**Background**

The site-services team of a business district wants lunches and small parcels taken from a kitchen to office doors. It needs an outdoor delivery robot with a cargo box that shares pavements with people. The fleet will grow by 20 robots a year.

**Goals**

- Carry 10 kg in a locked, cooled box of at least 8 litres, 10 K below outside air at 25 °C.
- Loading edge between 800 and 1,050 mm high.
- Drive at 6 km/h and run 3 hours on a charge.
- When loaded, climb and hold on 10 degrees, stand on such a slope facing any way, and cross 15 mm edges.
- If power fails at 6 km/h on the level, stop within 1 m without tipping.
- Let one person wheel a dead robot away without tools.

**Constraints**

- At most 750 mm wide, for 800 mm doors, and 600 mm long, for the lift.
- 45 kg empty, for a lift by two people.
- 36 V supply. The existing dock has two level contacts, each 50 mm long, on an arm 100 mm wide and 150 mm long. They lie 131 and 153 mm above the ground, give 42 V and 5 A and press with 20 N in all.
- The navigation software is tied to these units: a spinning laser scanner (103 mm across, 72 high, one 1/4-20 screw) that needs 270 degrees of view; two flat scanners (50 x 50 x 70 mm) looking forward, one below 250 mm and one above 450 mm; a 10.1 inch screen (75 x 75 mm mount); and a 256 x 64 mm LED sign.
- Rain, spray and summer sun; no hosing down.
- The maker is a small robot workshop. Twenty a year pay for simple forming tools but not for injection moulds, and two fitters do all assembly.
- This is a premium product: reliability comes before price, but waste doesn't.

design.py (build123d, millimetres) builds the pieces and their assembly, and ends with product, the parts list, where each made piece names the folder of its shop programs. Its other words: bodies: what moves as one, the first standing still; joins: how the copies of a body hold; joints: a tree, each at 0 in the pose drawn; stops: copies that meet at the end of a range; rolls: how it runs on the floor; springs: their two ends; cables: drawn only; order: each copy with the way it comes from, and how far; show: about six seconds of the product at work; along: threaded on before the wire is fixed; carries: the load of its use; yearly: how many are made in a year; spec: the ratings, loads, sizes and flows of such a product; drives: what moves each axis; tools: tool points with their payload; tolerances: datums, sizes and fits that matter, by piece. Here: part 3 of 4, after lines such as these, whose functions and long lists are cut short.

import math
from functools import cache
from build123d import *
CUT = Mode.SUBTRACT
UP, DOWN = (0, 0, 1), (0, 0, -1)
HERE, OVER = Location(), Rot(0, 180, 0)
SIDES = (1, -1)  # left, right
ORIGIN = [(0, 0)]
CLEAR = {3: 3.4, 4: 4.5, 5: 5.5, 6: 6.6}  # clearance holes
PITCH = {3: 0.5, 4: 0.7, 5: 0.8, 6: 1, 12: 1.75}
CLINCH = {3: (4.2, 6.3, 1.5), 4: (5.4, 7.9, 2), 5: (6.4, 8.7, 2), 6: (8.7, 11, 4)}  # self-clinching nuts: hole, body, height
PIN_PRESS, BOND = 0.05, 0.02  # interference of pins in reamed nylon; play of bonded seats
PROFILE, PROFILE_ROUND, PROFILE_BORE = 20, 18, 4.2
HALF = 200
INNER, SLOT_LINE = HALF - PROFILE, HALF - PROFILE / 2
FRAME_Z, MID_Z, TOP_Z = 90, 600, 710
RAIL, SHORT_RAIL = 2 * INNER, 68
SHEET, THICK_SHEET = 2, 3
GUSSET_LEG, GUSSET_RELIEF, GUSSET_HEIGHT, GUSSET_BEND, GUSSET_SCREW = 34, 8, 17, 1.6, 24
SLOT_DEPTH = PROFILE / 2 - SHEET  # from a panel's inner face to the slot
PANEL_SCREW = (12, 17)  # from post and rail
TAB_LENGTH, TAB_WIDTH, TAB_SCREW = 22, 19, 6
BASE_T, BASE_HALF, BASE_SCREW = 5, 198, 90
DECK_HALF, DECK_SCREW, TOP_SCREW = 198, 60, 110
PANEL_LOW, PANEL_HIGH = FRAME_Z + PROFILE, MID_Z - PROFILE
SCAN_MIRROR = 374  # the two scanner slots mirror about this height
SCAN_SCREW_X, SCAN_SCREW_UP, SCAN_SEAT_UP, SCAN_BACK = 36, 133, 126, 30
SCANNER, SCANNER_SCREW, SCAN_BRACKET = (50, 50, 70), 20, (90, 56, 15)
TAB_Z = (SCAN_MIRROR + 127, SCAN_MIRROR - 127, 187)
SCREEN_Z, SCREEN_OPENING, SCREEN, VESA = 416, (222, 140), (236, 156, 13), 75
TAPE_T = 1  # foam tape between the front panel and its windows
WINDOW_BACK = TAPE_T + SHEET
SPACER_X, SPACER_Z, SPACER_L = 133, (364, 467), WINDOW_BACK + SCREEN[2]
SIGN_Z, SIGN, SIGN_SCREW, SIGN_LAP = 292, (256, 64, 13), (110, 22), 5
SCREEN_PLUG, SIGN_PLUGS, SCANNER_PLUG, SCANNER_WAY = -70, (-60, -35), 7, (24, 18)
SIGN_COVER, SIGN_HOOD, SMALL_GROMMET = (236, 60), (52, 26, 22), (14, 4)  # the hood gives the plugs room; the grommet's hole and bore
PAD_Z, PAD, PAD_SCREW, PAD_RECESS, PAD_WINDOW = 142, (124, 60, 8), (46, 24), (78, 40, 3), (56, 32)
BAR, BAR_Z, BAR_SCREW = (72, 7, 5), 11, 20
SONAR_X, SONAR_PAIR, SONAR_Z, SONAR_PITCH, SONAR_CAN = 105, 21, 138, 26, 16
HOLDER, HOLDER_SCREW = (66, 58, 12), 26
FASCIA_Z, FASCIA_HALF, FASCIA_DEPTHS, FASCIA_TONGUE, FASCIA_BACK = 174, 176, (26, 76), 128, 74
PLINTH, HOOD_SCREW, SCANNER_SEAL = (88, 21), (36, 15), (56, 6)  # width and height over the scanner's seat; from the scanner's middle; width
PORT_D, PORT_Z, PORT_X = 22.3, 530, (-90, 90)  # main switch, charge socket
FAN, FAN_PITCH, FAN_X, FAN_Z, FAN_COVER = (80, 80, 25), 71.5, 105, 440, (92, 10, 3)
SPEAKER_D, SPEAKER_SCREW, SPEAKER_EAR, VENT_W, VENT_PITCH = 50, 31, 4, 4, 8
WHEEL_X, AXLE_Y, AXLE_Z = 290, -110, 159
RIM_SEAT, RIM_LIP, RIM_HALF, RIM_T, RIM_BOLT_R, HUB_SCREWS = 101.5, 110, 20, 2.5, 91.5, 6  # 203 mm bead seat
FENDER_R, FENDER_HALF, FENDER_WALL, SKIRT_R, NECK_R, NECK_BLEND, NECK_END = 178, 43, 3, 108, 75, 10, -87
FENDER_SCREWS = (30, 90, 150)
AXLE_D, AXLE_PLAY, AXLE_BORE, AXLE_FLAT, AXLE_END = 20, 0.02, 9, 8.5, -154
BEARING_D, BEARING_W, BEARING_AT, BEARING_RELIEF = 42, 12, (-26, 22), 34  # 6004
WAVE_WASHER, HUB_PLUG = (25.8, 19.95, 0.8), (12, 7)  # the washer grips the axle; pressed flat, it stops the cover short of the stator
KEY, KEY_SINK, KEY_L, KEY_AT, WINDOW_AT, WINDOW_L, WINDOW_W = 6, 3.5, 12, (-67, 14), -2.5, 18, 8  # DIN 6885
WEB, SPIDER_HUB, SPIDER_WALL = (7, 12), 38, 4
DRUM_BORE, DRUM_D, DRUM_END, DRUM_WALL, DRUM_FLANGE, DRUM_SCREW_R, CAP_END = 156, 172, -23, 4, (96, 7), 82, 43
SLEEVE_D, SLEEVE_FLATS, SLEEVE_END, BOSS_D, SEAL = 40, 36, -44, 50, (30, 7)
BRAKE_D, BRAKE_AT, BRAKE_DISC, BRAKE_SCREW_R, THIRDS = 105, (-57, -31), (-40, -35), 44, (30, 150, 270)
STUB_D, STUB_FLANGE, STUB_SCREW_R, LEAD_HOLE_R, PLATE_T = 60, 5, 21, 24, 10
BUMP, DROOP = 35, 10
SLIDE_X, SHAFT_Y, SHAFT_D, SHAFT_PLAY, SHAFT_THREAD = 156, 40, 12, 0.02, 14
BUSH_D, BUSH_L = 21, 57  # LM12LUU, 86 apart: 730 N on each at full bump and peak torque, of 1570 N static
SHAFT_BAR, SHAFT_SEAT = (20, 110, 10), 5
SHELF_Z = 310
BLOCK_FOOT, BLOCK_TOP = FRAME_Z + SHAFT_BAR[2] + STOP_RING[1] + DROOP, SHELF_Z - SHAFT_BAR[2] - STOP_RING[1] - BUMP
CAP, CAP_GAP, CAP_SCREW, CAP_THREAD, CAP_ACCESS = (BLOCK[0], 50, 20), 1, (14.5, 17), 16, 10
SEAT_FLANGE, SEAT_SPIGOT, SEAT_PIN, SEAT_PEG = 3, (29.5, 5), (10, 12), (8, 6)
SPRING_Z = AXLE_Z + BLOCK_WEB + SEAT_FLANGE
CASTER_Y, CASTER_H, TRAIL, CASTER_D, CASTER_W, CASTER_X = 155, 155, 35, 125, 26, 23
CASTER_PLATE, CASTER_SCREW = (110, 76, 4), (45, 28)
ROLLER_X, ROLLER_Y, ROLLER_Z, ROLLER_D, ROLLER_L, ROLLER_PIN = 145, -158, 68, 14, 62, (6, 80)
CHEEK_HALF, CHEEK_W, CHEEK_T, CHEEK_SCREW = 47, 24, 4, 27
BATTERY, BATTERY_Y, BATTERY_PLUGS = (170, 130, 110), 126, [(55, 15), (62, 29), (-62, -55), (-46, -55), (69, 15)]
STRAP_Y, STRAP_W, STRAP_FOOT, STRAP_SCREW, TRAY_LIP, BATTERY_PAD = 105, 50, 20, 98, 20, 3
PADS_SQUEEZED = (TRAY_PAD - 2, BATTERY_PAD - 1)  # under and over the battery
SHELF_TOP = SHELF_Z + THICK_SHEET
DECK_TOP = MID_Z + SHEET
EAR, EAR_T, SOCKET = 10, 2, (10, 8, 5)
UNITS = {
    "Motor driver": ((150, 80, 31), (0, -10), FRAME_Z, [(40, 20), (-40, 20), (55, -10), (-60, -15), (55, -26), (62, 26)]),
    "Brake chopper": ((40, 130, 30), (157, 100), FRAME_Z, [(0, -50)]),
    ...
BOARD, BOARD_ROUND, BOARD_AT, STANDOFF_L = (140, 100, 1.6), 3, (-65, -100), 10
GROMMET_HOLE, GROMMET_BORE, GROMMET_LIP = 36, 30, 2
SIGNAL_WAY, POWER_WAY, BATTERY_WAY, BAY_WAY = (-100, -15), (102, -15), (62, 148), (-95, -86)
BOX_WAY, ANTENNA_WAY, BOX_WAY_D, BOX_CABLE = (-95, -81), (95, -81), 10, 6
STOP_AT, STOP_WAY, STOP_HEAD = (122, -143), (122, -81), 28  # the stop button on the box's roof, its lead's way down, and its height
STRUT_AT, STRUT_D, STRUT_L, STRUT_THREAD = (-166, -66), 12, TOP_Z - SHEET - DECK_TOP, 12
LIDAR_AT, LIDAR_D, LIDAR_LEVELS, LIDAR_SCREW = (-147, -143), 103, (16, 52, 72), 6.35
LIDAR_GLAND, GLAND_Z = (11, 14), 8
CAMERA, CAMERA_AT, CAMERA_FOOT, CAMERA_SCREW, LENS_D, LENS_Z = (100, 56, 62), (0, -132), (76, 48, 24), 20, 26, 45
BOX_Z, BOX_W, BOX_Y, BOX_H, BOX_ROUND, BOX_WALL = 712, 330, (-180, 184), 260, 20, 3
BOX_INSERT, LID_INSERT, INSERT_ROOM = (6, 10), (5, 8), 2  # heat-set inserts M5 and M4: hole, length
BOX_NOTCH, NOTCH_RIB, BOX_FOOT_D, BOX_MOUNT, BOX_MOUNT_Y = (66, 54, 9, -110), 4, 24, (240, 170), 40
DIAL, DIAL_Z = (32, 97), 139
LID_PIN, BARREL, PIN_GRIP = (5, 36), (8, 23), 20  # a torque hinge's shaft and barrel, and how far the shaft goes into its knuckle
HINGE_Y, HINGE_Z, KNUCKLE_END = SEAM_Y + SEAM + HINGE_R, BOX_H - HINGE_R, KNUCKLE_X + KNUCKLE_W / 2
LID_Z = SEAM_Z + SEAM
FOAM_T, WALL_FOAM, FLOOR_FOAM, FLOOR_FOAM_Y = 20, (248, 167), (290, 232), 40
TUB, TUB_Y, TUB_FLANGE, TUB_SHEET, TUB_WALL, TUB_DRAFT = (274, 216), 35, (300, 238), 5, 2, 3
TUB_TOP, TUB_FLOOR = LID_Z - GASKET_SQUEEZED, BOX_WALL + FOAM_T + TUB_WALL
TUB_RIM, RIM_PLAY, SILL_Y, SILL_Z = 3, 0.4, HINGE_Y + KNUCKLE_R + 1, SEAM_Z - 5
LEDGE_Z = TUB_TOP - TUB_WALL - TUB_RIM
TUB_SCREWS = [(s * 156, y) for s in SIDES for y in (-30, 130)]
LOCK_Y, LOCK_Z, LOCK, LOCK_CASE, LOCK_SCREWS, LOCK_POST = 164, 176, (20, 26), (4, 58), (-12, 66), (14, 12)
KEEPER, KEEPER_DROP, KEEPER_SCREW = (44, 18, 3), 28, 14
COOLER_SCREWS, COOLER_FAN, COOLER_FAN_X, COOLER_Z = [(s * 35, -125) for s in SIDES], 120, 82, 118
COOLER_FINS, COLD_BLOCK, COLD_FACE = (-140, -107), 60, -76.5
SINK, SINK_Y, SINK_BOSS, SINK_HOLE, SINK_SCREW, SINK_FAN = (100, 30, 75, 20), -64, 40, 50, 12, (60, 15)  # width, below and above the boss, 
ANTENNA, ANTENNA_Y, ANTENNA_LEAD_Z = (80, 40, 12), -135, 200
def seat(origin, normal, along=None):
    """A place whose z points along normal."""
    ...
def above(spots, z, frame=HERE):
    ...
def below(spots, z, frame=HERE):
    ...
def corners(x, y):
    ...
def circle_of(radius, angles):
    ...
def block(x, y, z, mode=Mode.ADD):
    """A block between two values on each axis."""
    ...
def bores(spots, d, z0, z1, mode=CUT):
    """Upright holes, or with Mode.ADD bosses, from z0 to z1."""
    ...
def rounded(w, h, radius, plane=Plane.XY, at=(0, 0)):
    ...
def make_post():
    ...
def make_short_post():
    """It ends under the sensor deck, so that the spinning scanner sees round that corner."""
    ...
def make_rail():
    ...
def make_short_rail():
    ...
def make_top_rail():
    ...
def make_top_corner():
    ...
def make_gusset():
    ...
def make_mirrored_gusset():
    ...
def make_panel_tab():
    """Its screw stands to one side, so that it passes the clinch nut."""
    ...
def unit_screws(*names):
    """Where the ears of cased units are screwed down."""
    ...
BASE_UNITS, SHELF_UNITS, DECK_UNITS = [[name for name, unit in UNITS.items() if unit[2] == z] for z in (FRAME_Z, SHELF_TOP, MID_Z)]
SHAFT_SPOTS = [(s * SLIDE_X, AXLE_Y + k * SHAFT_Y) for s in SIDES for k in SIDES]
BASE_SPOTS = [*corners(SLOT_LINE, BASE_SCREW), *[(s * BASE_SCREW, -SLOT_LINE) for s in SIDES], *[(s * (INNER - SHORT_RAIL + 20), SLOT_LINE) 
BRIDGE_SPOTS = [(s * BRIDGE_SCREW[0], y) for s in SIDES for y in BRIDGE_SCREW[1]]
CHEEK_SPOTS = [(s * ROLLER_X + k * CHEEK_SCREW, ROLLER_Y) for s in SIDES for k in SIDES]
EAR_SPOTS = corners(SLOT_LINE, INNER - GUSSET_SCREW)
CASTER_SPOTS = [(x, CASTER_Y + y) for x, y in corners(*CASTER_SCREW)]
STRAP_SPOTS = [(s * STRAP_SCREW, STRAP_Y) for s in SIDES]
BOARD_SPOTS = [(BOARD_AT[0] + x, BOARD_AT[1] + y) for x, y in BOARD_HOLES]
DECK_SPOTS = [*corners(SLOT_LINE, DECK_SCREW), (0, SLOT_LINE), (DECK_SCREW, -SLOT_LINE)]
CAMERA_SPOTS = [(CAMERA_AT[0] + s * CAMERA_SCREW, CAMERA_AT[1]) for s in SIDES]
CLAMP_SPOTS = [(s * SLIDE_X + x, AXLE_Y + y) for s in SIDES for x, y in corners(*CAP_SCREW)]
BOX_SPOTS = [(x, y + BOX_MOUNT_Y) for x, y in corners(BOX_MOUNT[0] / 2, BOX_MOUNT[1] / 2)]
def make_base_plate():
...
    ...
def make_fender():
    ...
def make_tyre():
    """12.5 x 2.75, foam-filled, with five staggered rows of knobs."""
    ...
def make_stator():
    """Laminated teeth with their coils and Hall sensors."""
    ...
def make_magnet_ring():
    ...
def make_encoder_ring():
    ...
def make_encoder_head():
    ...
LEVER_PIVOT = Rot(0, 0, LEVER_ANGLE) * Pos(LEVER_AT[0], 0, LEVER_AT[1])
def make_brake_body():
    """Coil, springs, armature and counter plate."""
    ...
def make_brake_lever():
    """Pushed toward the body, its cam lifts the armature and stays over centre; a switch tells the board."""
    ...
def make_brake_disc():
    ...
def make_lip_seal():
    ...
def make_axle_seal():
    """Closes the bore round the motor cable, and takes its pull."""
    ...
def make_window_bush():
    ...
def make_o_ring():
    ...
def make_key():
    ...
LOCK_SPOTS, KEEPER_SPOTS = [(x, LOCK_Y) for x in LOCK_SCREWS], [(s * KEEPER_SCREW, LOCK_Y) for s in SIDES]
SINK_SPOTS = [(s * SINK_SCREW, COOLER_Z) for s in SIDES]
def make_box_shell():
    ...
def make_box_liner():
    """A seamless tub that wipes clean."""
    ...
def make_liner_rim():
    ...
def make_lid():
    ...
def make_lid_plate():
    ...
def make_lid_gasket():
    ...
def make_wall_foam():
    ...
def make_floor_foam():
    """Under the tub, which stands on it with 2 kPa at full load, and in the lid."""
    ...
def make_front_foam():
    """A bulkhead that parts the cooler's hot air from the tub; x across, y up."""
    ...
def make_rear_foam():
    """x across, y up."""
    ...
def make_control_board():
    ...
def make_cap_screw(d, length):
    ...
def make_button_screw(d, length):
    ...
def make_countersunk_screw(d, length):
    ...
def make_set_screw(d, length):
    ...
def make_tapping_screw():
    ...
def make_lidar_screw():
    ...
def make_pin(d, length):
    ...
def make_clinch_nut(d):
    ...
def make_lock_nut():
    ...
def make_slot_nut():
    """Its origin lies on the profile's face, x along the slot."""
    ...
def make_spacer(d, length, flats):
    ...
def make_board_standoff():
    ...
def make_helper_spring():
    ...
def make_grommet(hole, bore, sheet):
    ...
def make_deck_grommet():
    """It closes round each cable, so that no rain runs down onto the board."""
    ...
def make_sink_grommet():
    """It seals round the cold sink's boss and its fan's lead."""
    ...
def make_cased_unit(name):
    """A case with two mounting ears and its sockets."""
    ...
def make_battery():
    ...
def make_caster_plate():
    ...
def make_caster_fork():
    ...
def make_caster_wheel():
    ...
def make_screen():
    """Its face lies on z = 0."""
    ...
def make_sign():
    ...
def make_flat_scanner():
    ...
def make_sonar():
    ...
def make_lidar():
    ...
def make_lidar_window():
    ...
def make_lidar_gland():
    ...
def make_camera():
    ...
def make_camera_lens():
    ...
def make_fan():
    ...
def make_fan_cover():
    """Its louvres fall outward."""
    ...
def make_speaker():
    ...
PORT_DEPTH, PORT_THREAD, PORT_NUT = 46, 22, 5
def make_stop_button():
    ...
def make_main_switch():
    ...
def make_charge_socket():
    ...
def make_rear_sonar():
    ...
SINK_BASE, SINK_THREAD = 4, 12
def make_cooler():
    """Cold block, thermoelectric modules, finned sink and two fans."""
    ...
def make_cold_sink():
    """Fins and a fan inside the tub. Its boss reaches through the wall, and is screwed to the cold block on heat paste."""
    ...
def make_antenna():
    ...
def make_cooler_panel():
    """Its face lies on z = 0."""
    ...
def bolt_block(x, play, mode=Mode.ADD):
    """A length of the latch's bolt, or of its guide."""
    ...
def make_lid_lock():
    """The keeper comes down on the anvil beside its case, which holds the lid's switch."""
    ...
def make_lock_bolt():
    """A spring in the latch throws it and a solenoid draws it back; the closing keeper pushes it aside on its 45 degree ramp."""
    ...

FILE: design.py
def make_lid_keeper():
    width, depth, t = KEEPER
    with BuildPart() as keeper:
        extrude(rounded(width, depth, 4, Plane.XY.offset(LID_Z)), -t)
        block((-t / 2, t / 2), (-depth / 2, depth / 2), (LID_Z - KEEPER_DROP, LID_Z))
        bolt_block((-t, t), 0.5, CUT)
        bores([(x, 0) for x, _ in KEEPER_SPOTS], CLEAR[4], LID_Z - t, LID_Z)
    return keeper.part


def make_hinge_barrel():
    """It grips the hinge's shaft, whose inner end lies on z = 0."""
    start = PIN_GRIP + 0.6
    with BuildPart() as barrel:
        with Locations((0, 0, start)):
            add(make_pin(*BARREL))
        bores(ORIGIN, LID_PIN[0], start, LID_PIN[1] + 0.2)
    return barrel.part


# ---------------------------------------------------------------- places

FACES = [Rot(0, 0, 90 * k) for k in range(4)]  # front, left, rear, right
WALL_Y = SHEET - HALF
FRONT, LEFT, REAR, RIGHT = [face * seat((0, WALL_Y, 0), (0, -1, 0), (1, 0, 0)) for face in FACES]
WHEELS = [seat((s * WHEEL_X, AXLE_Y, AXLE_Z), (s, 0, 0), (0, s, 0)) for s in SIDES]
BOX = Pos(0, 0, BOX_Z)
BRAKES = [WHEELS[0], WHEELS[1] * Rot(0, 0, -120)]  # the right one goes on by its next screw hole, so that both levers point back
SCANNERS = [Pos(0, WALL_Y, SCAN_MIRROR) * turn * Pos(0, 0, SCAN_SEAT_UP) for turn in (HERE, OVER)]
TRAY_Z = CASTER_H + THICK_SHEET + SHEET
BATTERY_Z, BOARD_Z, CAMERA_Z = TRAY_Z + PADS_SQUEEZED[0], SHELF_TOP + STANDOFF_L, DECK_TOP + CAMERA_FOOT[2]
BEHIND_SCREEN = -SPACER_L - SHEET
SCANNER_Z = [SCAN_MIRROR + s * (SCAN_SEAT_UP + SCANNER_PLUG) for s in SIDES]
SONARS = [s * SONAR_X + k * SONAR_PAIR for s in SIDES for k in SIDES]
FOAM_Y, FOAM_Z = COOLER_FINS[1] + FOAM_T + WALL_FOAM[0] / 2, BOX_WALL + FOAM_T + WALL_FOAM[1] / 2
HINGES = [BOX * seat((s * (KNUCKLE_END - PIN_GRIP), HINGE_Y, HINGE_Z), (s, 0, 0)) for s in SIDES]
SIDE_PANELS = [LEFT, Pos(SHEET - 2 * HALF, 0, 0) * LEFT]


def both_wheels(places):
    return [wheel * place for wheel in WHEELS for place in places]


def rail_place(face, z, start=-INNER):
    return face * seat((start, -SLOT_LINE, z), (1, 0, 0), UP)


def corner_place(face, z):
    return face * Pos(SLOT_LINE, -SLOT_LINE, z) * Rot(0, 0, -90)


def gussets(faces, z, rising):
    return [face * seat((s * INNER, WALL_Y, z), (0, 1, 0), (0, 0, rising) if s != rising else (-s, 0, 0)) for face in faces for s in SIDES]


def slot_place(x, y, z, way):
    """On a rail's upper or lower slot."""
    return seat((x, y, z), way, (0, 1, 0) if abs(x) == SLOT_LINE else (1, 0, 0))


GUSSETS = gussets(FACES, PANEL_LOW, 1) + gussets(FACES[1::2], SHELF_TOP, 1) + gussets(FACES, PANEL_HIGH, -1) + gussets(FACES[1:3], TOP_Z - PROFILE, -1)
TABS = [seat((s * INNER, WALL_Y, z), (0, 1, 0), (-s, 0, 0)) for z in TAB_Z for s in SIDES]
GUSSET_SEATS = [g * seat(*on) for g in GUSSETS for on in (((GUSSET_SCREW, 0, SLOT_DEPTH), (0, 1, 0), (1, 0, 0)), ((0, GUSSET_SCREW, SLOT_DEPTH), (1, 0, 0), (0, 1, 0)))]
GUSSET_SEATS += [tab * seat((0, TAB_SCREW, SLOT_DEPTH), (1, 0, 0), (0, 1, 0)) for tab in TABS]
BASE_SEATS = [slot_place(x, y, FRAME_Z, DOWN) for x, y in BASE_SPOTS]
DECK_SEATS = [slot_place(x, y, MID_Z, UP) for x, y in DECK_SPOTS]
TOP_SEATS = [face * seat((s * TOP_SCREW, -INNER, TOP_Z - PROFILE / 2), (0, 1, 0), (1, 0, 0)) for face in FACES for s in SIDES]
SLIDE_SPOTS = [(s * SLIDE_X, AXLE_Y) for s in SIDES]
PANEL_SPOTS = ((FRONT, PANEL_CORNERS + TAB_SPOTS), (LEFT, PANEL_CORNERS + SIDE_SPOTS + BAND_SPOTS), (REAR, PANEL_CORNERS + BAND_SPOTS), (RIGHT, PANEL_CORNERS + SIDE_SPOTS))

AT = {
    "Base plate": [Pos(0, 0, FRAME_Z - BASE_T)],
    "Post": [corner_place(face, FRAME_Z) for face in FACES[:3]],
    "Short post": [corner_place(FACES[3], FRAME_Z)],
    "Rail": [rail_place(FACES[k], FRAME_Z + PROFILE / 2) for k in (0, 1, 3)] + [rail_place(face, MID_Z - PROFILE / 2) for face in FACES],
    "Short rail": [rail_place(FACES[2], FRAME_Z + PROFILE / 2, start) for start in (-INNER, INNER - SHORT_RAIL)],
    "Top rail": [rail_place(face, TOP_Z - PROFILE / 2) for face in FACES],
    "Top corner": [corner_place(face, TOP_Z - PROFILE / 2) for face in FACES],
    "Gusset": [p for p in GUSSETS if abs(Plane(p).x_dir.Z) < 0.5],
    "Mirrored gusset": [p for p in GUSSETS if abs(Plane(p).x_dir.Z) > 0.5],
    "Panel tab": TABS,
    "Slot nut": [p for p in GUSSET_SEATS if abs(p.position.Z - SHELF_TOP) > 1] + BASE_SEATS + DECK_SEATS + TOP_SEATS,
    "Frame screw": [p * Pos(0, 0, SHEET) for p in GUSSET_SEATS],
    "Base screw": [p * Pos(0, 0, BASE_T) for p in BASE_SEATS],
    "Post screw": below(corners(SLOT_LINE, SLOT_LINE), FRAME_Z - BASE_T),
    "Deck screw": [p * Pos(0, 0, SHEET) for p in DECK_SEATS],
    "Top screw": [p * Pos(0, 0, SHEET) for p in TOP_SEATS],
    "Shelf": [Pos(0, 0, SHELF_Z)],
    "Sensor deck": [Pos(0, 0, MID_Z)],
    "Top deck": [Pos(0, 0, TOP_Z) * OVER],
    "Bay strut": above([STRUT_AT], DECK_TOP),
    "Strut screw": above([STRUT_AT], TOP_Z) + below([STRUT_AT], MID_Z),

    "Front panel": [FRONT],
    "Side panel": SIDE_PANELS,
    "Rear panel": [REAR],
    "Panel seal": [*SIDE_PANELS, FRONT, REAR],
    "Band panel": [LEFT, REAR],
    "Panel screw": [p for wall, spots in PANEL_SPOTS for p in above(spots, SHEET, wall)],
    "Screen tape": above([(0, SCREEN_Z)], -TAPE_T, FRONT),
    "Sign tape": above([(0, SIGN_Z)], -TAPE_T, FRONT),
    "Screen window": above([(0, SCREEN_Z)], -WINDOW_BACK, FRONT),
    "Sign window": above([(0, SIGN_Z)], -WINDOW_BACK, FRONT),
    "Screen": above([(0, SCREEN_Z)], -WINDOW_BACK, FRONT),
    "Sign": above([(0, SIGN_Z)], -WINDOW_BACK, FRONT),
    "Display carrier": [FRONT * Pos(0, 0, BEHIND_SCREEN)],
    "Display spacer": above(SPACER_SPOTS, -SPACER_L, FRONT),
    "Spacer screw": above(SPACER_SPOTS, SHEET, FRONT) + below(SPACER_SPOTS, BEHIND_SCREEN, FRONT),
    "Screen screw": below(VESA_SPOTS, BEHIND_SCREEN, FRONT),
    "Sign cover": above([(0, SIGN_Z)], BEHIND_SCREEN, FRONT),
    "Sign screw": below(SIGN_SPOTS, BEHIND_SCREEN - SHEET, FRONT),
    "Scanner bracket": [p * Pos(0, 0, -SHEET) for p in SCANNERS],
    "Flat scanner": [p * Pos(0, SCAN_BACK, 0) for p in SCANNERS],
    "Scanner screw": [q for p in SCANNERS for q in below([(s * SCANNER_SCREW, SCAN_BACK) for s in SIDES], -SHEET, p)],
    "Bracket screw": above(SCAN_SPOTS, SHEET, FRONT),
    "Scanner hood": [FRONT],
    "Hood sealant": [FRONT],
    "Scanner seal": above([(0, SCAN_BACK)], PLINTH[1] - SCANNER_SEAL[1], SCANNERS[0]),
    "Hood screw": below(HOOD_SPOTS, -SHEET, SCANNERS[0]),
    "Fascia shelf": [Pos(0, WALL_Y, FASCIA_Z) * OVER],
    "Pad cover": [Pos(0, WALL_Y, FASCIA_Z - SHEET)],
    "Charging pad": above([(0, PAD_Z)], SHEET, FRONT),
    "Charging bar": above([(0, PAD_Z + s * BAR_Z) for s in SIDES], SHEET + PAD[2] - BAR[2], FRONT),
    "Bar screw": below([(x, PAD_Z + z) for x, z in corners(BAR_SCREW, BAR_Z)], SHEET, FRONT),
    "Pad screw": above(PAD_SPOTS, PAD[2], FRONT),
    "Sonar holder": above([(s * SONAR_X, SONAR_Z) for s in SIDES], -HOLDER[2], FRONT),
    "Sonar": above([(x, SONAR_Z) for x in SONARS], -HOLDER[2], FRONT),
    "Holder screw": above([(s * SONAR_X + k * HOLDER_SCREW, WALL_Y + HOLDER[2] / 2 + 1) for s in SIDES for k in SIDES], FASCIA_Z) + above(PAD_COVER_SPOTS, FASCIA_Z, Pos(0, WALL_Y, 0)),
    "Fan": below([(s * FAN_X, FAN_Z) for s in SIDES], 0, REAR),
    "Speaker": below([(0, FAN_Z)], 0, REAR),
    "Fan cover": above([(s * FAN_X, FAN_Z) for s in SIDES], SHEET, REAR),
    "Fan screw": above(FAN_SPOTS, SHEET + FAN_COVER[2], REAR),
    "Speaker screw": above(SPEAKER_SPOTS, SHEET, REAR),
    "Lock nut": below(FAN_SPOTS, -FAN[2], REAR) + below(SPEAKER_SPOTS, -SPEAKER_EAR, REAR) + above(HOOD_SPOTS, PLINTH[1], SCANNERS[0]),
    "Stop button": above([STOP_AT], BOX_H, BOX),
    "Main switch": above([(PORT_X[0], PORT_Z)], SHEET, REAR),
    "Charge socket": above([(PORT_X[1], PORT_Z)], SHEET, REAR),
    "Rear sonar": above(SONAR_SPOTS, SHEET, REAR),
    "Panel nut": below(PORT_SPOTS, 0, REAR) + below([STOP_AT], BOX_H - BOX_WALL, BOX),

    "Lidar": above([LIDAR_AT], DECK_TOP),
    "Lidar window": above([LIDAR_AT], DECK_TOP),
    "Lidar gland": [seat((LIDAR_AT[0], LIDAR_AT[1] + LIDAR_D / 2, DECK_TOP + GLAND_Z), (0, 1, 0))],
    "Lidar screw": below([LIDAR_AT], MID_Z),
    "Camera foot": above([CAMERA_AT], DECK_TOP),
    "Camera": above([CAMERA_AT], CAMERA_Z),
    "Camera lens": [seat((CAMERA_AT[0], CAMERA_AT[1] - CAMERA[1] / 2, CAMERA_Z + LENS_Z), (0, -1, 0))],
    "Camera screw": below(CAMERA_SPOTS, MID_Z),
    **{name: (below if name in DECK_UNITS else above)([spot], z) for name, (_, spot, z, _) in UNITS.items()},

    "Unit screw": above(unit_screws(*BASE_UNITS), FRAME_Z + EAR_T) + above(unit_screws(*SHELF_UNITS), SHELF_TOP + EAR_T) + below(unit_screws(*DECK_UNITS), MID_Z - EAR_T),
    "Control board": above([BOARD_AT], BOARD_Z),
    "Board standoff": above(BOARD_SPOTS, SHELF_TOP),
    "Board screw": above(BOARD_SPOTS, BOARD_Z + BOARD[2]),
    "Shelf grommet": above([SIGNAL_WAY, POWER_WAY, BATTERY_WAY], SHELF_Z),
    "Deck grommet": above([BAY_WAY], MID_Z),
    "Box grommet": above([BOX_WAY, ANTENNA_WAY], TOP_Z - SHEET) + above([ANTENNA_WAY], MID_Z),
    "Small grommet": above([STOP_WAY], TOP_Z - SHEET) + above([STOP_WAY], MID_Z) + above([(x, SIGN_Z) for x in SIGN_PLUGS], BEHIND_SCREEN - SIGN_HOOD[2], FRONT),

    "Caster bridge": [Pos(0, 0, CASTER_H + THICK_SHEET) * OVER],
    "Bridge screw": above(BRIDGE_SPOTS, FRAME_Z + THICK_SHEET),
    "Caster plate": [Pos(0, CASTER_Y, 0)],
    "Caster fork": [Pos(0, CASTER_Y, 0)],
    "Caster wheel": [seat((s * CASTER_X, CASTER_Y + TRAIL, CASTER_D / 2), (s, 0, 0)) for s in SIDES],
    "Caster screw": below(CASTER_SPOTS, CASTER_H - CASTER_PLATE[2]),
    "Battery tray": [Pos(0, BATTERY_Y, TRAY_Z - SHEET)],
    "Tray pad": [Pos(0, BATTERY_Y, TRAY_Z)],
    "Battery": [Pos(0, BATTERY_Y, BATTERY_Z)],
    "Battery pad": [Pos(0, STRAP_Y, TRAY_Z + STRAP_H - SHEET - BATTERY_PAD)],
    "Battery strap": [Pos(0, STRAP_Y, TRAY_Z + STRAP_H) * OVER],
    "Strap screw": above(STRAP_SPOTS, TRAY_Z + SHEET),
    "Roller bracket": [Pos(s * ROLLER_X, ROLLER_Y, ROLLER_Z) for s in SIDES],
    "Kerb roller": [seat((s * ROLLER_X, ROLLER_Y, ROLLER_Z), (s, 0, 0)) for s in SIDES],
    "Roller pin": [seat((s * (ROLLER_X - ROLLER_PIN[1] / 2), ROLLER_Y, ROLLER_Z), (s, 0, 0)) for s in SIDES],
    "Roller screw": below(CHEEK_SPOTS, FRAME_Z - BASE_T - CHEEK_T),

    "Shaft bar": above(SLIDE_SPOTS, FRAME_Z) + below(SLIDE_SPOTS, SHELF_Z),
    "Guide shaft": above(SHAFT_SPOTS, FRAME_Z + SHAFT_BAR[2] - SHAFT_SEAT),
    "Shaft screw": below(SHAFT_SPOTS, FRAME_Z - BASE_T) + above(SHAFT_SPOTS, SHELF_TOP),
    "Droop stop": above(SHAFT_SPOTS, FRAME_Z + SHAFT_BAR[2]),
    "Bump stop": above(SHAFT_SPOTS, BLOCK_TOP + BUMP),
    "Spring seat": above(SLIDE_SPOTS, SPRING_Z - SEAT_FLANGE) + below(SLIDE_SPOTS, SHELF_Z - SHAFT_BAR[2]),
    "Helper spring": above(SLIDE_SPOTS, SPRING_Z + SEAT_SPIGOT[1]),
    "Wheel spring": above(SLIDE_SPOTS, SPRING_Z),
    "Wheel carrier": above(SLIDE_SPOTS, AXLE_Z),
    "Ball bush": above(SHAFT_SPOTS, BLOCK_FOOT) + above(SHAFT_SPOTS, BLOCK_TOP - BUSH_L),
    "Clamp cap": below(SLIDE_SPOTS, AXLE_Z - CAP_GAP),
    "Clamp screw": below(CLAMP_SPOTS, AXLE_Z - CAP_GAP - CAP[2]),

    **{name: WHEELS for name in ("Axle", "Window bush", "Stator carrier", "Stator", "Encoder head", "Encoder ring", "Magnet ring", "Hub shell", "Hub cover", "Brake disc", "Brake stub", "Tyre", "Fender")},
    "Brake body": BRAKES,
    "Brake lever": [brake * LEVER_PIVOT for brake in BRAKES],
    "Wave washer": both_wheels([Pos(0, 0, INNER_SEAT[1])]),
    "Hub plug": both_wheels([Pos(0, 0, CAP_END)]),
    "Key": both_wheels([Pos(0, floor, z) for floor, z in zip(KEY_FLOORS, KEY_AT)]),
    "Head screw": both_wheels(above(HEAD_SPOTS, WEB[1])),
    "Bearing inner ring": both_wheels([Pos(0, 0, z) for z in BEARING_AT]),
    "Bearing outer ring": both_wheels([Pos(0, 0, z) for z in BEARING_AT]),
    "Lip seal": both_wheels([Pos(0, 0, SLEEVE_END)]),
    "Axle seal": both_wheels([Pos(0, 0, AXLE_END)]),
    "Cover seal": both_wheels([Pos(0, 0, DRUM_END + 0.6)]),
    "Cover screw": both_wheels(below(COVER_SPOTS, COVER_FACE)),
    "Brake screw": both_wheels(below(BRAKE_SPOTS, BRAKE_AT[0] - STUB_FLANGE)),
    "Stub set screw": both_wheels([seat((SHANK_R + 20, 0, SET_SCREW_AT), (1, 0, 0))]),
    "Fender plate": both_wheels([Pos(0, 0, NECK_END)]),
    "Plate screw": both_wheels(below(STUB_SPOTS, NECK_END)),
    "Fender screw": both_wheels([seat((x * NECK_R, y * NECK_R, NECK_END + PLATE_T / 2), (x, y, 0)) for x, y in circle_of(1, FENDER_SCREWS)]),
    "Rim half": both_wheels([OVER, HERE]),
    "Rim screw": both_wheels(above(RIM_SPOTS, RIM_T)),

    **{name: [BOX] for name in ("Box shell", "Box liner", "Lid", "Cooler", "Cold sink")},
    "Box insert": below(BOX_SPOTS, TOP_Z),
    "Box screw": below(BOX_SPOTS, TOP_Z - SHEET),
    "Cooler screw": below(COOLER_SCREWS, BOX_NOTCH[2], BOX),
    "Cooler panel": [BOX * seat((0, BOX_Y[0], DIAL_Z), (0, -1, 0), (1, 0, 0))],
    "Sink grommet": [BOX * Pos(0, TUB_Y - TUB[1] / 2, TUB_TOP) * Rot(TUB_DRAFT + 90, 0, 0) * Pos(0, COOLER_Z - TUB_TOP) * Rot(0, 0, 180)],
    "Sink screw": [BOX * seat((x, SINK_Y + SINK_BASE, z), (0, 1, 0)) for x, z in SINK_SPOTS],
    "Antenna": above([(0, ANTENNA_Y)], BOX_H - BOX_WALL, BOX),
    "Liner rim": above(ORIGIN, LEDGE_Z, BOX),
    "Liner screw": above(TUB_SCREWS, LEDGE_Z + TUB_RIM, BOX),
    "Wall foam": [BOX * seat((s * (BOX_W / 2 - BOX_WALL - FOAM_T), FOAM_Y, FOAM_Z), (s, 0, 0), (0, 1, 0)) for s in SIDES],
    "Floor foam": above(ORIGIN, BOX_WALL, BOX) + above(ORIGIN, LID_Z + SHEET, BOX),
    "Front foam": [BOX * seat((0, COOLER_FINS[1] + FOAM_T, 0), (0, -1, 0), (1, 0, 0))],
    "Rear foam": [BOX * seat((0, BOX_Y[1] - BOX_WALL, 0), (0, -1, 0), (1, 0, 0))],
    **{name: above([(0, LOCK_Y)], 0, BOX) for name in ("Lid lock", "Lock bolt", "Lid keeper")},
    "Lock screw": above(LOCK_SPOTS, LOCK_Z + EAR_T, BOX),
    "Lid plate": [BOX * Pos(0, 0, LID_Z)],
    "Lid screw": below(BOX_SPOTS, LID_Z, BOX),
    "Lid gasket": below([(0, TUB_Y)], LID_Z, BOX),
    "Lid insert": below(KEEPER_SPOTS, LID_Z + SHEET, BOX) + above(LOCK_SPOTS, LOCK_Z, BOX),
    "Keeper screw": below(KEEPER_SPOTS, LID_Z - KEEPER[2], BOX),
    "Lid pin": HINGES,
    "Hinge barrel": HINGES,
}

CLINCHED = {  # sheet: thread and place of each nut that is pressed into it
    "Gusset": [(4, Pos(*PANEL_SCREW, SHEET))],
    "Mirrored gusset": [(4, Pos(*PANEL_SCREW[::-1], SHEET))],
    "Panel tab": [(4, Pos(PANEL_SCREW[0], 0, SHEET))],
    "Scanner bracket": [(3, seat((x, SHEET, z), (0, 1, 0))) for x, z in LIP_SPOTS],
    "Fascia shelf": [(3, seat((x, SHEET, FASCIA_Z - z), (0, 1, 0))) for x, z in PAD_SPOTS],
    "Shelf": [(4, p) for p in below(unit_screws(*SHELF_UNITS), 0)] + [(5, p) for p in below(EAR_SPOTS, 0)],
    "Sensor deck": [(4, p) for p in above(unit_screws(*DECK_UNITS), SHEET)],
    "Caster bridge": [(6, p) for p in below(CASTER_SPOTS, 0)] + [(5, p) for p in above(STRAP_SPOTS, THICK_SHEET)],
}
NUTS_IN = {}
for host, nuts in CLINCHED.items():
    for number, host_place in enumerate(AT[host], 1):
        for size, nut_place in nuts:
            kind = f"Clinch nut M{size}"
            AT.setdefault(kind, []).append(host_place * nut_place)
            NUTS_IN.setdefault(f"{host}-{number}", []).append(f"{kind}-{len(AT[kind])}")

# Screws in the wheels, slides, caster and frame, and the spinning scanner's, are set with thread-locking compound.
SCREWS = {  # standard, thread, length
    "Frame screw": ("ISO4762", 5, 8), "Top screw": ("ISO4762", 5, 8), "Clamp screw": ("ISO4762", 5, 35), "Brake screw": ("ISO4762", 5, 12), "Rim screw": ("ISO4762", 5, 12), "Camera screw": ("ISO4762", 4, 30),
    "Base screw": ("ISO7380", 5, 10), "Post screw": ("ISO7380", 5, 16), "Deck screw": ("ISO7380", 5, 8), "Box screw": ("ISO7380", 5, 12), "Strap screw": ("ISO7380", 5, 10), "Roller screw": ("ISO4762", 5, 10),
    "Bridge screw": ("ISO7380", 5, 8), "Strut screw": ("ISO7380", 5, 12), "Caster screw": ("ISO7380", 6, 12), "Shaft screw": ("ISO7380", 6, 20),
    "Panel screw": ("ISO7380", 4, 8), "Spacer screw": ("ISO7380", 4, 8), "Screen screw": ("ISO7380", 4, 8), "Hood screw": ("ISO7380", 4, 30), "Unit screw": ("ISO7380", 4, 8),
    "Fan screw": ("ISO7380", 4, 40), "Speaker screw": ("ISO7380", 4, 12), "Sink screw": ("ISO4762", 4, 25), "Keeper screw": ("ISO7380", 4, 12),
    "Cover screw": ("ISO7380", 4, 10), "Fender screw": ("ISO7380", 4, 10), "Cooler screw": ("ISO7380", 4, 10), "Lock screw": ("ISO7380", 4, 10),
    "Sign screw": ("ISO7380", 3, 10), "Scanner screw": ("ISO7380", 3, 6), "Bracket screw": ("ISO7380", 3, 6), "Bar screw": ("ISO7380", 3, 8), "Pad screw": ("ISO7380", 3, 12), "Board screw": ("ISO7380", 3, 6), "Head screw": ("ISO7380", 3, 10),
    "Plate screw": ("ISO10642", 4, 20), "Stub set screw": ("ISO4026", 6, 20),
}


def placed(name, piece):
    return [place * piece for place in AT[name]]


def screwed(name):
    standard, d, length = SCREWS[name]
    return placed(name, {"ISO4762": make_cap_screw, "ISO7380": make_button_screw, "ISO10642": make_countersunk_screw, "ISO4026": make_set_screw}[standard](d, length))


if __name__ == "__main__":
    assembly = Compound(children=[
        *placed("Base plate", make_base_plate()),  # Base plate
        *placed("Post", make_post()),  # Post
        *placed("Short post", make_short_post()),  # Short post
        *placed("Rail", make_rail()),  # Rail
        *placed("Short rail", make_short_rail()),  # Short rail
        *placed("Top rail", make_top_rail()),  # Top rail
        *placed("Top corner", make_top_corner()),  # Top corner
        *placed("Gusset", make_gusset()),  # Gusset
        *placed("Mirrored gusset", make_mirrored_gusset()),  # Mirrored gusset
        *placed("Clinch nut M3", make_clinch_nut(3)),  # Clinch nut M3
        *placed("Clinch nut M4", make_clinch_nut(4)),  # Clinch nut M4
        *placed("Clinch nut M5", make_clinch_nut(5)),  # Clinch nut M5
        *placed("Clinch nut M6", make_clinch_nut(6)),  # Clinch nut M6
        *placed("Panel tab", make_panel_tab()),  # Panel tab
        *placed("Slot nut", make_slot_nut()),  # Slot nut
        *screwed("Frame screw"),  # Frame screw
        *screwed("Base screw"),  # Base screw
        *screwed("Post screw"),  # Post screw
        *screwed("Deck screw"),  # Deck screw
        *screwed("Top screw"),  # Top screw
        *placed("Shelf", make_shelf()),  # Shelf
        *placed("Sensor deck", make_sensor_deck()),  # Sensor deck
        *placed("Top deck", make_top_deck()),  # Top deck
        *placed("Bay strut", make_bay_strut()),  # Bay strut
        *screwed("Strut screw"),  # Strut screw
        *placed("Front panel", make_front_panel()),  # Front panel
        *placed("Side panel", make_side_panel()),  # Side panel
        *placed("Rear panel", make_rear_panel()),  # Rear panel
        *placed("Panel seal", make_panel_seal()),  # Panel seal
        *placed("Band panel", make_band_panel()),  # Band panel
        *screwed("Panel screw"),  # Panel screw
        *placed("Screen tape", make_screen_tape()),  # Screen tape
        *placed("Sign tape", make_sign_tape()),  # Sign tape
        *placed("Screen window", make_screen_window()),  # Screen window
        *placed("Sign window", make_sign_window()),  # Sign window
        *placed("Screen", make_screen()),  # Screen
        *placed("Sign", make_sign()),  # Sign
        *placed("Display carrier", make_display_carrier()),  # Display carrier
        *placed("Display spacer", make_spacer(4, SPACER_L, 7)),  # Display spacer
        *screwed("Spacer screw"),  # Spacer screw
        *screwed("Screen screw"),  # Screen screw
        *placed("Sign cover", make_sign_cover()),  # Sign cover
        *screwed("Sign screw"),  # Sign screw
        *placed("Scanner bracket", make_scanner_bracket()),  # Scanner bracket
        *placed("Flat scanner", make_flat_scanner()),  # Flat scanner
        *screwed("Scanner screw"),  # Scanner screw
        *screwed("Bracket screw"),  # Bracket screw
        *placed("Scanner hood", make_scanner_hood()),  # Scanner hood
        *placed("Hood sealant", make_hood_sealant()),  # Hood sealant
        *placed("Scanner seal", make_scanner_seal()),  # Scanner seal
        *screwed("Hood screw"),  # Hood screw
        *placed("Fascia shelf", make_fascia_shelf()),  # Fascia shelf
        *placed("Pad cover", make_pad_cover()),  # Pad cover
        *placed("Charging pad", make_charging_pad()),  # Charging pad
        *placed("Charging bar", make_charging_bar()),  # Charging bar
        *screwed("Bar screw"),  # Bar screw
        *screwed("Pad screw"),  # Pad screw
        *placed("Sonar holder", make_sonar_holder()),  # Sonar holder
        *placed("Sonar", make_sonar()),  # Sonar
        *placed("Holder screw", make_tapping_screw()),  # Holder screw
        *placed("Fan", make_fan()),  # Fan
        *placed("Fan cover", make_fan_cover()),  # Fan cover
        *placed("Speaker", make_speaker()),  # Speaker
        *screwed("Fan screw"),  # Fan screw
        *screwed("Speaker screw"),  # Speaker screw
        *placed("Lock nut", make_lock_nut()),  # Lock nut
        *placed("Stop button", make_stop_button()),  # Stop button
        *placed("Main switch", make_main_switch()),  # Main switch
        *placed("Charge socket", make_charge_socket()),  # Charge socket
        *placed("Rear sonar", make_rear_sonar()),  # Rear sonar
        *placed("Panel nut", make_spacer(PORT_THREAD, PORT_NUT, 27)),  # Panel nut
        *placed("Lidar", make_lidar()),  # Lidar
        *placed("Lidar window", make_lidar_window()),  # Lidar window
        *placed("Lidar gland", make_lidar_gland()),  # Lidar gland
        *placed("Lidar screw", make_lidar_screw()),  # Lidar screw
        *placed("Camera foot", make_camera_foot()),  # Camera foot
        *placed("Camera", make_camera()),  # Camera
        *placed("Camera lens", make_camera_lens()),  # Camera lens
        *screwed("Camera screw"),  # Camera screw
        *placed("Motor driver", make_cased_unit("Motor driver")),  # Motor driver
        *placed("Computer", make_cased_unit("Computer")),  # Computer
        *placed("Inertial unit", make_cased_unit("Inertial unit")),  # Inertial unit
        *placed("Converter 12 V", make_cased_unit("Converter 12 V")),  # Converter 12 V
        *placed("Converter 5 V", make_cased_unit("Converter 5 V")),  # Converter 5 V
        *placed("Converter 19 V", make_cased_unit("Converter 19 V")),  # Converter 19 V
        *placed("Safety relay", make_cased_unit("Safety relay")),  # Safety relay
        *placed("Fuse block", make_cased_unit("Fuse block")),  # Fuse block
        *placed("First contactor", make_cased_unit("First contactor")),  # First contactor
        *placed("Second contactor", make_cased_unit("Second contactor")),  # Second contactor
        *placed("Router", make_cased_unit("Router")),  # Router
        *placed("Lidar box", make_cased_unit("Lidar box")),  # Lidar box
        *placed("Brake chopper", make_cased_unit("Brake chopper")),  # Brake chopper
        *placed("Precharge unit", make_cased_unit("Precharge unit")),  # Precharge unit
        *screwed("Unit screw"),  # Unit screw
        *placed("Control board", make_control_board()),  # Control board
        *placed("Board standoff", make_board_standoff()),  # Board standoff
        *screwed("Board screw"),  # Board screw
        *placed("Shelf grommet", make_grommet(GROMMET_HOLE, GROMMET_BORE, THICK_SHEET)),  # Shelf grommet
        *placed("Deck grommet", make_deck_grommet()),  # Deck grommet
        *placed("Box grommet", make_grommet(BOX_WAY_D + 2, BOX_CABLE, SHEET)),  # Box grommet
        *placed("Small grommet", make_grommet(*SMALL_GROMMET, SHEET)),  # Small grommet
        *placed("Caster bridge", make_caster_bridge()),  # Caster bridge
        *screwed("Bridge screw"),  # Bridge screw
        *placed("Caster plate", make_caster_plate()),  # Caster plate
        *placed("Caster fork", make_caster_fork()),  # Caster fork
        *placed("Caster wheel", make_caster_wheel()),  # Caster wheel
        *screwed("Caster screw"),  # Caster screw
        *placed("Battery tray", make_battery_tray()),  # Battery tray
        *placed("Tray pad", make_tray_pad()),  # Tray pad
        *placed("Battery", make_battery()),  # Battery
        *placed("Battery pad", make_battery_pad()),  # Battery pad
        *placed("Battery strap", make_battery_strap()),  # Battery strap
        *screwed("Strap screw"),  # Strap screw
        *placed("Roller bracket", make_roller_bracket()),  # Roller bracket
        *placed("Kerb roller", make_kerb_roller()),  # Kerb roller
        *placed("Roller pin", make_pin(*ROLLER_PIN)),  # Roller pin
        *screwed("Roller screw"),  # Roller screw
        *placed("Shaft bar", make_shaft_bar()),  # Shaft bar
        *placed("Guide shaft", make_guide_shaft()),  # Guide shaft
        *screwed("Shaft screw"),  # Shaft screw
        *placed("Droop stop", make_droop_stop()),  # Droop stop
        *placed("Bump stop", make_droop_stop()),  # Bump stop
        *placed("Helper spring", make_helper_spring()),  # Helper spring
        *placed("Wheel spring", make_wheel_spring()),  # Wheel spring
        *placed("Spring seat", make_spring_seat()),  # Spring seat
        *placed("Wheel carrier", make_wheel_carrier()),  # Wheel carrier
        *placed("Ball bush", tube(BUSH_D - BOND, SHAFT_D + 0.02, 0, BUSH_L)),  # Ball bush
        *placed("Clamp cap", make_clamp_cap()),  # Clamp cap
        *screwed("Clamp screw"),  # Clamp screw
        *placed("Axle", make_axle()),  # Axle
        *placed("Stator carrier", make_stator_carrier()),  # Stator carrier
        *placed("Stator", make_stator()),  # Stator
        *placed("Encoder head", make_encoder_head()),  # Encoder head
        *placed("Encoder ring", make_encoder_ring()),  # Encoder ring
        *placed("Magnet ring", make_magnet_ring()),  # Magnet ring
        *placed("Hub shell", make_hub_shell()),  # Hub shell
        *placed("Hub cover", make_hub_cover()),  # Hub cover
        *placed("Brake body", make_brake_body()),  # Brake body
        *placed("Brake disc", make_brake_disc()),  # Brake disc
        *placed("Brake lever", make_brake_lever()),  # Brake lever
        *placed("Brake stub", make_brake_stub()),  # Brake stub
        *placed("Tyre", make_tyre()),  # Tyre
        *placed("Fender", make_fender()),  # Fender
        *placed("Key", make_key()),  # Key
        *screwed("Head screw"),  # Head screw
        *placed("Bearing inner ring", tube(27, AXLE_D, 0, BEARING_W)),  # Bearing inner ring
        *placed("Bearing outer ring", tube(BEARING_D, 27.5, 0, BEARING_W)),  # Bearing outer ring
        *placed("Wave washer", tube(*WAVE_WASHER[:2], 0, WAVE_WASHER[2])),  # Wave washer
        *placed("Hub plug", make_set_screw(*HUB_PLUG)),  # Hub plug
        *placed("Lip seal", make_lip_seal()),  # Lip seal
        *placed("Axle seal", make_axle_seal()),  # Axle seal
        *placed("Window bush", make_window_bush()),  # Window bush
        *placed("Cover seal", make_o_ring()),  # Cover seal
        *screwed("Cover screw"),  # Cover screw
        *screwed("Brake screw"),  # Brake screw
        *screwed("Stub set screw"),  # Stub set screw
        *placed("Fender plate", make_fender_plate()),  # Fender plate
        *screwed("Plate screw"),  # Plate screw
        *screwed("Fender screw"),  # Fender screw
        *placed("Rim half", make_rim_half()),  # Rim half
        *screwed("Rim screw"),  # Rim screw
        *placed("Box shell", make_box_shell()),  # Box shell
        *placed("Box liner", make_box_liner()),  # Box liner
        *placed("Liner rim", make_liner_rim()),  # Liner rim
        *placed("Lid", make_lid()),  # Lid
        *placed("Cooler", make_cooler()),  # Cooler
        *placed("Cold sink", make_cold_sink()),  # Cold sink
        *placed("Sink grommet", make_sink_grommet()),  # Sink grommet
        *screwed("Sink screw"),  # Sink screw
        *placed("Antenna", make_antenna()),  # Antenna
        *placed("Box insert", tube(BOX_INSERT[0], 5, -BOX_INSERT[1], 0)),  # Box insert
        *placed("Lid insert", tube(LID_INSERT[0], 4, -LID_INSERT[1], 0)),  # Lid insert
        *screwed("Box screw"),  # Box screw
        *screwed("Cooler screw"),  # Cooler screw
        *placed("Cooler panel", make_cooler_panel()),  # Cooler panel
        *placed("Liner screw", make_tapping_screw()),  # Liner screw
        *placed("Wall foam", make_wall_foam()),  # Wall foam
        *placed("Floor foam", make_floor_foam()),  # Floor foam
        *placed("Front foam", make_front_foam()),  # Front foam
        *placed("Rear foam", make_rear_foam()),  # Rear foam
        *placed("Lid lock", make_lid_lock()),  # Lid lock
        *placed("Lock bolt", make_lock_bolt()),  # Lock bolt
        *screwed("Lock screw"),  # Lock screw
        *placed("Lid plate", make_lid_plate()),  # Lid plate
        *placed("Lid screw", make_tapping_screw()),  # Lid screw
        *placed("Lid gasket", make_lid_gasket()),  # Lid gasket
        *placed("Lid keeper", make_lid_keeper()),  # Lid keeper
        *screwed("Keeper screw"),  # Keeper screw
        *placed("Lid pin", make_pin(*LID_PIN)),  # Lid pin
        *placed("Hinge barrel", make_hinge_barrel()),  # Hinge barrel
    ])


# ---------------------------------------------------------------- what the pieces are

WHITE, CREAM, BLACK, SILVER = "#eceef1 paint", "#e8e6de paint", "#17181a paint", "anodised aluminium"
PROFILE_ALLOY, PLATE_ALLOY, SHEET_ALLOY = "aluminium 6063-T6", "aluminium 6061-T6", "aluminium 5052-H32"
MADE = {
    "Post": (PROFILE_ALLOY, SILVER), "Short post": (PROFILE_ALLOY, SILVER), "Rail": (PROFILE_ALLOY, SILVER), "Short rail": (PROFILE_ALLOY, SILVER), "Top rail": (PROFILE_ALLOY, SILVER),
    "Top corner": ("PA12", "#7d8083 plastic"), "Gusset": ("steel DC01", "zinc steel"), "Mirrored gusset": ("steel DC01", "zinc steel"), "Panel tab": ("steel DC01", "zinc steel"),
    "Base plate": (PLATE_ALLOY, SILVER), "Shelf": (SHEET_ALLOY, SILVER), "Sensor deck": (SHEET_ALLOY, BLACK), "Top deck": (SHEET_ALLOY, WHITE), "Bay strut": (PLATE_ALLOY, "black anodised aluminium"),
    "Front panel": (SHEET_ALLOY, WHITE), "Side panel": (SHEET_ALLOY, WHITE), "Rear panel": (SHEET_ALLOY, WHITE), "Band panel": ("acrylic", "#131416 plastic"),
    "Screen window": ("acrylic", "clear"), "Sign window": ("acrylic", "#1d1c1d plastic"), "Display carrier": (SHEET_ALLOY, SILVER), "Sign cover": ("PA12", "#1c2026 plastic"),
    "Scanner bracket": (SHEET_ALLOY, BLACK), "Scanner hood": ("PA12", BLACK), "Scanner seal": ("rubber EPDM", "black rubber"), "Fascia shelf": (SHEET_ALLOY, BLACK), "Pad cover": ("PA12", "#1c2026 plastic"),
    "Charging pad": ("PA12", "#1c2026 plastic"), "Charging bar": ("copper", "copper"), "Sonar holder": ("PA12", "#1c2026 plastic"), "Camera foot": ("PA12", "#1c2026 plastic"),
    "Caster bridge": ("structural steel S355", BLACK), "Battery tray": (SHEET_ALLOY, SILVER), "Battery strap": (SHEET_ALLOY, SILVER), "Battery pad": ("foam", "black foam"), "Tray pad": ("foam", "black foam"),
    "Roller bracket": ("PA12", "#1c2026 plastic"), "Kerb roller": ("acetal (POM)", "white plastic"),
    "Shaft bar": (PLATE_ALLOY, "aluminium"), "Guide shaft": ("hardened shaft steel", "chrome"), "Wheel carrier": (PLATE_ALLOY, "black anodised aluminium"), "Clamp cap": (PLATE_ALLOY, "aluminium"),
    "Wheel spring": ("stainless steel 304", "stainless steel"), "Spring seat": (PLATE_ALLOY, "aluminium"), "Droop stop": ("rubber NR", "black rubber"),
    "Axle": ("alloy steel 42CrMo4", "blackened steel"), "Stator carrier": (PLATE_ALLOY, "aluminium"), "Hub shell": (PLATE_ALLOY, BLACK), "Hub cover": (PLATE_ALLOY, BLACK),
    "Brake stub": (PLATE_ALLOY, BLACK), "Fender plate": (PLATE_ALLOY, BLACK), "Rim half": (SHEET_ALLOY, SILVER), "Fender": ("PA12", WHITE),
    "Box shell": ("PA12", CREAM), "Box liner": ("ABS", "white plastic"), "Liner rim": ("ABS", "white plastic"), "Lid": ("PA12", CREAM), "Lid plate": ("ABS", "white plastic"), "Lid gasket": ("foam", "grey foam"),
    "Wall foam": ("foam", "grey foam"), "Floor foam": ("foam", "grey foam"), "Front foam": ("foam", "grey foam"), "Rear foam": ("foam", "grey foam"), "Control board": ("FR4", "green"),
}


def thread(d, start, end, male=False, pitch=None):
    return {"male": male, "d": d, "pitch": pitch or PITCH[d], "from": list(start), "to": list(end)}


def tapped(d, spots, z0, z1):
    return [thread(d, (x, y, z0), (x, y, z1)) for x, y in spots]


def unit(name, finish, material, grams=None, threads=None):
    return {"bought": name, "finish": finish, "material": material, **({"grams": grams} if grams else {}), **({"threads": threads} if threads else {})}


CASE, DARK = "#25272b plastic", "#0f1012 plastic"
PORT = [thread(PORT_THREAD, (0, 0, 0), (0, 0, -14), True, 1)]
CASTER, BRAKE = "twin-wheel swivel castor 125 mm, sealed double ball race, 100 kg", "spring-applied brake set to 8.5 Nm, 12 V 11 W, sealed, with a latching hand release and its switch"
LATCH, HINGE = "electric slam latch with solenoid actuator 12 V 1 A, sprung bolt and lid switch, holds 1000 N", "torque hinge insert 8 x 44, 0.6 Nm, knurled on shaft and barrel"
MOTOR, LIDAR = "frameless outer-rotor motor 140 x 30, 36 V 250 W, 11 Nm, with Hall sensors", "16-beam spinning laser scanner 103 x 72, 12 V 8 W, IP67"
BOUGHT = {
    **{name: {"bought": f"{standard} M{d}x{length}", "finish": "blackened steel" if name in ("Panel screw", "Spacer screw", "Fender screw") else "stainless steel"} for name, (standard, d, length) in SCREWS.items()},
    **{f"Clinch nut M{d}": {"bought": f"CLINCH M{d}", "finish": "zinc steel"} for d in CLINCH},
    "Lock nut": {"bought": "ISO10511 M4", "finish": "stainless steel"}, "Box insert": {"bought": f"INSERT M5x{BOX_INSERT[1]}"}, "Lid insert": {"bought": f"INSERT M4x{LID_INSERT[1]}"},
    **{name: {"bought": "TAPPING 2.9x9.5", "finish": "stainless steel"} for name in ("Holder screw", "Liner screw", "Lid screw")},
    "Roller pin": unit("pin 6 x 80, knurled at one end", "stainless steel", "stainless steel"), **{name: unit(HINGE, "stainless steel", "stainless steel") for name in ("Lid pin", "Hinge barrel")},
    "Wave washer": unit(f"wave spring washer 20 x 26, strip 0.4, free height 1.3, 70 N at {WAVE_WASHER[2]}", "blackened steel", "spring steel", 1),
    "Hub plug": unit("screw plug M12 x 7 with sealing coat", "blackened steel", "steel", threads=[thread(HUB_PLUG[0], (0, 0, 0), (0, 0, -HUB_PLUG[1]), True)]),
    "Bearing inner ring": {"bought": "BEARING 6004"}, "Bearing outer ring": {"bought": "BEARING 6004"}, "Cover seal": {"bought": "ORING 155x1.5"},
    "Slot nut": unit("spring-ball T-slot nut M5 for 6 mm slot", "zinc steel", "steel", threads=tapped(5, ORIGIN, -0.4, -5.5)),
    "Lidar screw": unit("button head screw 1/4-20 x 5/16", "stainless steel", "stainless steel", threads=[thread(LIDAR_SCREW, (0, 0, 0), (0, 0, -8), True, 1.27)]),
    "Display spacer": unit(f"hexagon spacer M4 x {SPACER_L}", "brass", "brass", threads=tapped(4, ORIGIN, 0, SPACER_L)),
    "Board standoff": unit("hexagon spacer M3 x 10, male and female", "brass", "brass", threads=[thread(3, (0, 0, 0), (0, 0, -5), True), *tapped(3, ORIGIN, STANDOFF_L, 2)]),
    "Panel nut": unit("panel nut M22 x 1", DARK, "PA6", threads=[thread(PORT_THREAD, (0, 0, 0), (0, 0, PORT_NUT), pitch=1)]),
    "Helper spring": unit("cellular polyurethane buffer 26 x 94, 10 N/mm", "#d8c690 plastic", "foam", 20),
    "Ball bush": unit("linear ball bearing LM12LUU with wipers", "steel", "steel", 80),
    "Key": unit("parallel key DIN 6885 A 6 x 6 x 12", "steel", "steel"),
    "Lip seal": unit("shaft seal 20 x 30 x 7", "black rubber", "rubber NBR", 5),
    "Shelf grommet": unit("cable grommet 36 x 30 x 3", "black rubber", "rubber EPDM"), "Deck grommet": unit("split membrane grommet 36 x 2 for three cables", "black rubber", "rubber EPDM"), "Box grommet": unit("split cable grommet 12 x 6 x 2", "black rubber", "rubber EPDM"),
    "Small grommet": unit("split cable grommet 14 x 4 x 2", "black rubber", "rubber EPDM"),
    "Axle seal": unit("sealing bush for a 6 mm cable in a 9 mm bore", "black rubber", "silicone"), "Window bush": unit("oval cable bush 18 x 8", "black rubber", "silicone"),
    "Sink grommet": unit("grommet 50 x 40 x 2, food grade", "#dcdcd8 rubber", "silicone"),

    "Panel seal": unit("self-adhesive edge seal 1.2 x 2, 1.3 m", "black rubber", "rubber EPDM"),
    **{name: unit(f"double-sided acrylic foam tape, {TAPE_T} mm, closed-cell", "black foam", "foam", grams) for name, grams in (("Screen tape", 4), ("Sign tape", 2))},
    "Hood sealant": unit("polyurethane joint sealant, low modulus, movement +100/-50 %", "black rubber", "rubber PU"),
    "Tyre": unit("knobbed tyre 12.5 x 2.75, foam-filled", "#232426 rubber", "rubber NR", 1100),
    "Stator": unit(MOTOR, "copper", "steel", 1650), "Magnet ring": unit(MOTOR, "steel", "steel", 820),
    "Encoder ring": unit("magnetic encoder ring 60 x 50, 128 poles", DARK, "ferrite", 16),
    "Encoder head": unit("magnetic encoder read head 5 V, 4096 counts", "#1d5c34 plastic", "PA6", 9, tapped(3, HEAD_SPOTS, WEB[0], WEB[0] - 6)),
    "Brake body": unit(BRAKE, "#8f8452 paint", "steel", 850, tapped(5, BRAKE_SPOTS, BRAKE_AT[0], BRAKE_AT[0] + 9)), "Brake disc": unit(BRAKE, "#4a4038 plastic", "steel", 70),
    "Brake lever": unit(BRAKE, "#c41e1e paint", "steel", 25),
    "Caster plate": unit(CASTER, "zinc steel", "steel", 400), "Caster fork": unit(CASTER, BLACK, "steel", 480), "Caster wheel": unit(CASTER, "#232426 rubber", "PA6", 230),
    "Battery": unit("lithium-ion battery 36 V 14 Ah (504 Wh), IP67, with protection board, thermistor and a blocking switch on its charge inlets", "#1f3f78 plastic", "ABS", 3500),
    "Motor driver": unit("dual brushless servo driver 24 to 48 V, 2 x 15 A (30 A peak), RS-485, sealed to IP65", BLACK, "aluminium", 430),
    "Brake chopper": unit("shunt regulator set to 43 V, with its 5 ohm 200 W brake resistor, IP65", SILVER, "aluminium", 380),
    "Precharge unit": unit("precharge relay 48 V with 47 ohm resistor and a delayed output for a 12 V contactor coil", CASE, "PA6 V0", 60),
    "Lidar box": unit("interface box of the spinning scanner, 12 V in, Ethernet out", CASE, "ABS", 90),
    "Antenna": unit("self-adhesive antenna for satellites and mobile radio, 80 x 40 x 12, with its leads", DARK, "ASA", 60),
    "Computer": unit("fanless computer 19 V 45 W with PoE and USB ports", "#3a3d42 paint", "aluminium", 1400),
    "Inertial unit": unit("inertial sensor, USB", "#b3261e paint", "aluminium", 25),
    "Converter 12 V": unit("DC converter 36 V to 12 V 15 A", SILVER, "aluminium", 200), "Converter 5 V": unit("DC converter 36 V to 5 V 5 A", SILVER, "aluminium", 110), "Converter 19 V": unit("DC converter 36 V to 19 V 5 A", SILVER, "aluminium", 160),
    "Safety relay": unit("two-channel safety relay 12 V with radio stop and delayed contacts", "#e2b714 plastic", "PA6 V0", 170),
    "Fuse block": unit("fuse block 58 V with 30 A main fuse, three branch fuses and a return bar", CASE, "PA6 V0", 150),
    "First contactor": unit("DC contactor 48 V 50 A, coil 12 V 2 W", CASE, "PA6 V0", 190), "Second contactor": unit("DC contactor 48 V 50 A, coil 12 V 2 W", CASE, "PA6 V0", 190),
    "Router": unit("mobile router with satellite receiver, 12 V 6 W", "#2c2d27 paint", "aluminium", 250),
    "Screen": unit("display 10.1 inch, USB-C 5 W", "#93a0b9 plastic", "ABS", 480, tapped(4, corners(VESA / 2, VESA / 2), -SCREEN[2], 8 - SCREEN[2])),
    "Sign": unit("LED matrix 256 x 64 mm, 5 V 10 W", DARK, "PC", 150, tapped(3, corners(*SIGN_SCREW), -SIGN[2], 7 - SIGN[2])),
    "Flat scanner": unit("flat laser scanner 50 x 50 x 70, 270 degrees, PoE 4 W, IP67", DARK, "PC", 130, tapped(3, [(s * SCANNER_SCREW, 0) for s in SIDES], 0, 6)),
    "Sonar": unit("ultrasonic range sensor 5 V, potted", "#5b5d5a paint", "aluminium", 9),
    "Rear sonar": unit("ultrasonic range sensor M22, 5 V, analogue output, IP67", DARK, "PBT-GF30", 30, PORT),
    "Lidar": unit(LIDAR, "#c9cacd paint", "aluminium", 790, [thread(LIDAR_SCREW, (0, 0, 0), (0, 0, 8), pitch=1.27)]), "Lidar window": unit(LIDAR, "#17474a plastic", "PC", 40),
    "Lidar gland": unit(LIDAR, "black rubber", "rubber EPDM", 1),
    "Camera": unit("wide-angle network camera, PoE 4 W, IP66", "#4f5454 plastic", "ASA", 260, [*tapped(4, [(s * CAMERA_SCREW, 0) for s in SIDES], 0, 7), thread(12, (0, -CAMERA[1] / 2, LENS_Z), (0, 8 - CAMERA[1] / 2, LENS_Z), pitch=0.5)]),
    "Camera lens": unit("camera lens with M12 mount", SILVER, "aluminium", 10, [thread(12, (0, 0, 0), (0, 0, -6), True, 0.5)]),
    "Fan": unit("fan 80 x 25, 12 V 2 W, with finger guard", DARK, "PBT-GF30", 80),
    "Fan cover": unit("louvred filter cover for an 80 mm fan, IP54", "#d9dadb plastic", "ASA", 35),
    "Speaker": unit("loudspeaker 50 mm, 8 ohm 3 W, sealed at the front to IP65", DARK, "steel", 55),
    "Stop button": unit("emergency stop button 22 mm, latching, two channels, sealed to IP67 behind too, with its lead", "#c41e1e plastic", "PA6", 55, PORT),
    "Main switch": unit("rotary main switch 22 mm, 48 V 40 A", DARK, "PA6", 70, PORT), "Charge socket": unit("charging socket 22 mm, 42 V 5 A", "chrome", "zinc", 45, PORT),
    "Cooler": unit("thermoelectric cooler 12 V 45 W with heat sink and two fans", "#2b1f1c paint", "aluminium", 950,
                   tapped(4, COOLER_SCREWS, BOX_NOTCH[2] + BOX_WALL, BOX_NOTCH[2] + BOX_WALL + 9) + [thread(4, (x, COLD_FACE, z), (x, COLD_FACE - SINK_THREAD, z)) for x, z in SINK_SPOTS]),
    "Cold sink": unit("cold-side sink 100 x 105 with guarded fan, 12 V 1 W, 2 W/K", SILVER, "aluminium", 300),
    "Cooler panel": unit("thermostat panel 12 V with display", "#15181d plastic", "PC", 30),
    "Lid lock": unit(LATCH, "zinc steel", "steel", 110), "Lock bolt": unit(LATCH, "stainless steel", "stainless steel", 15),
    "Lid keeper": unit("striker for an electric slam latch, 44 x 18 x 28", "stainless steel", "stainless steel"),
}


# ---------------------------------------------------------------- bodies, joins and order

def copies(*names, where=lambda p: True):
    return [f"{name}-{k}" for name in names for k, place in enumerate(AT[name], 1) if where(place.position)]


def place_of(copy):
    name, _, number = copy.rpartition("-")
    return AT[name][int(number) - 1]


def way_of(copy, sign=1):
    return tuple(round(sign * v, 4) + 0 for v in Plane(place_of(copy)).z_dir)


def on_side(s):
    return lambda p: p.X * s > 0


def at_height(low, high):
    return lambda p: low - 1 < p.Z < high + 1


def put(what, way=None, travel=40):
    return {"put": [what] if isinstance(what, str) else what, **({"from": list(way), "travel": travel} if way else {})}
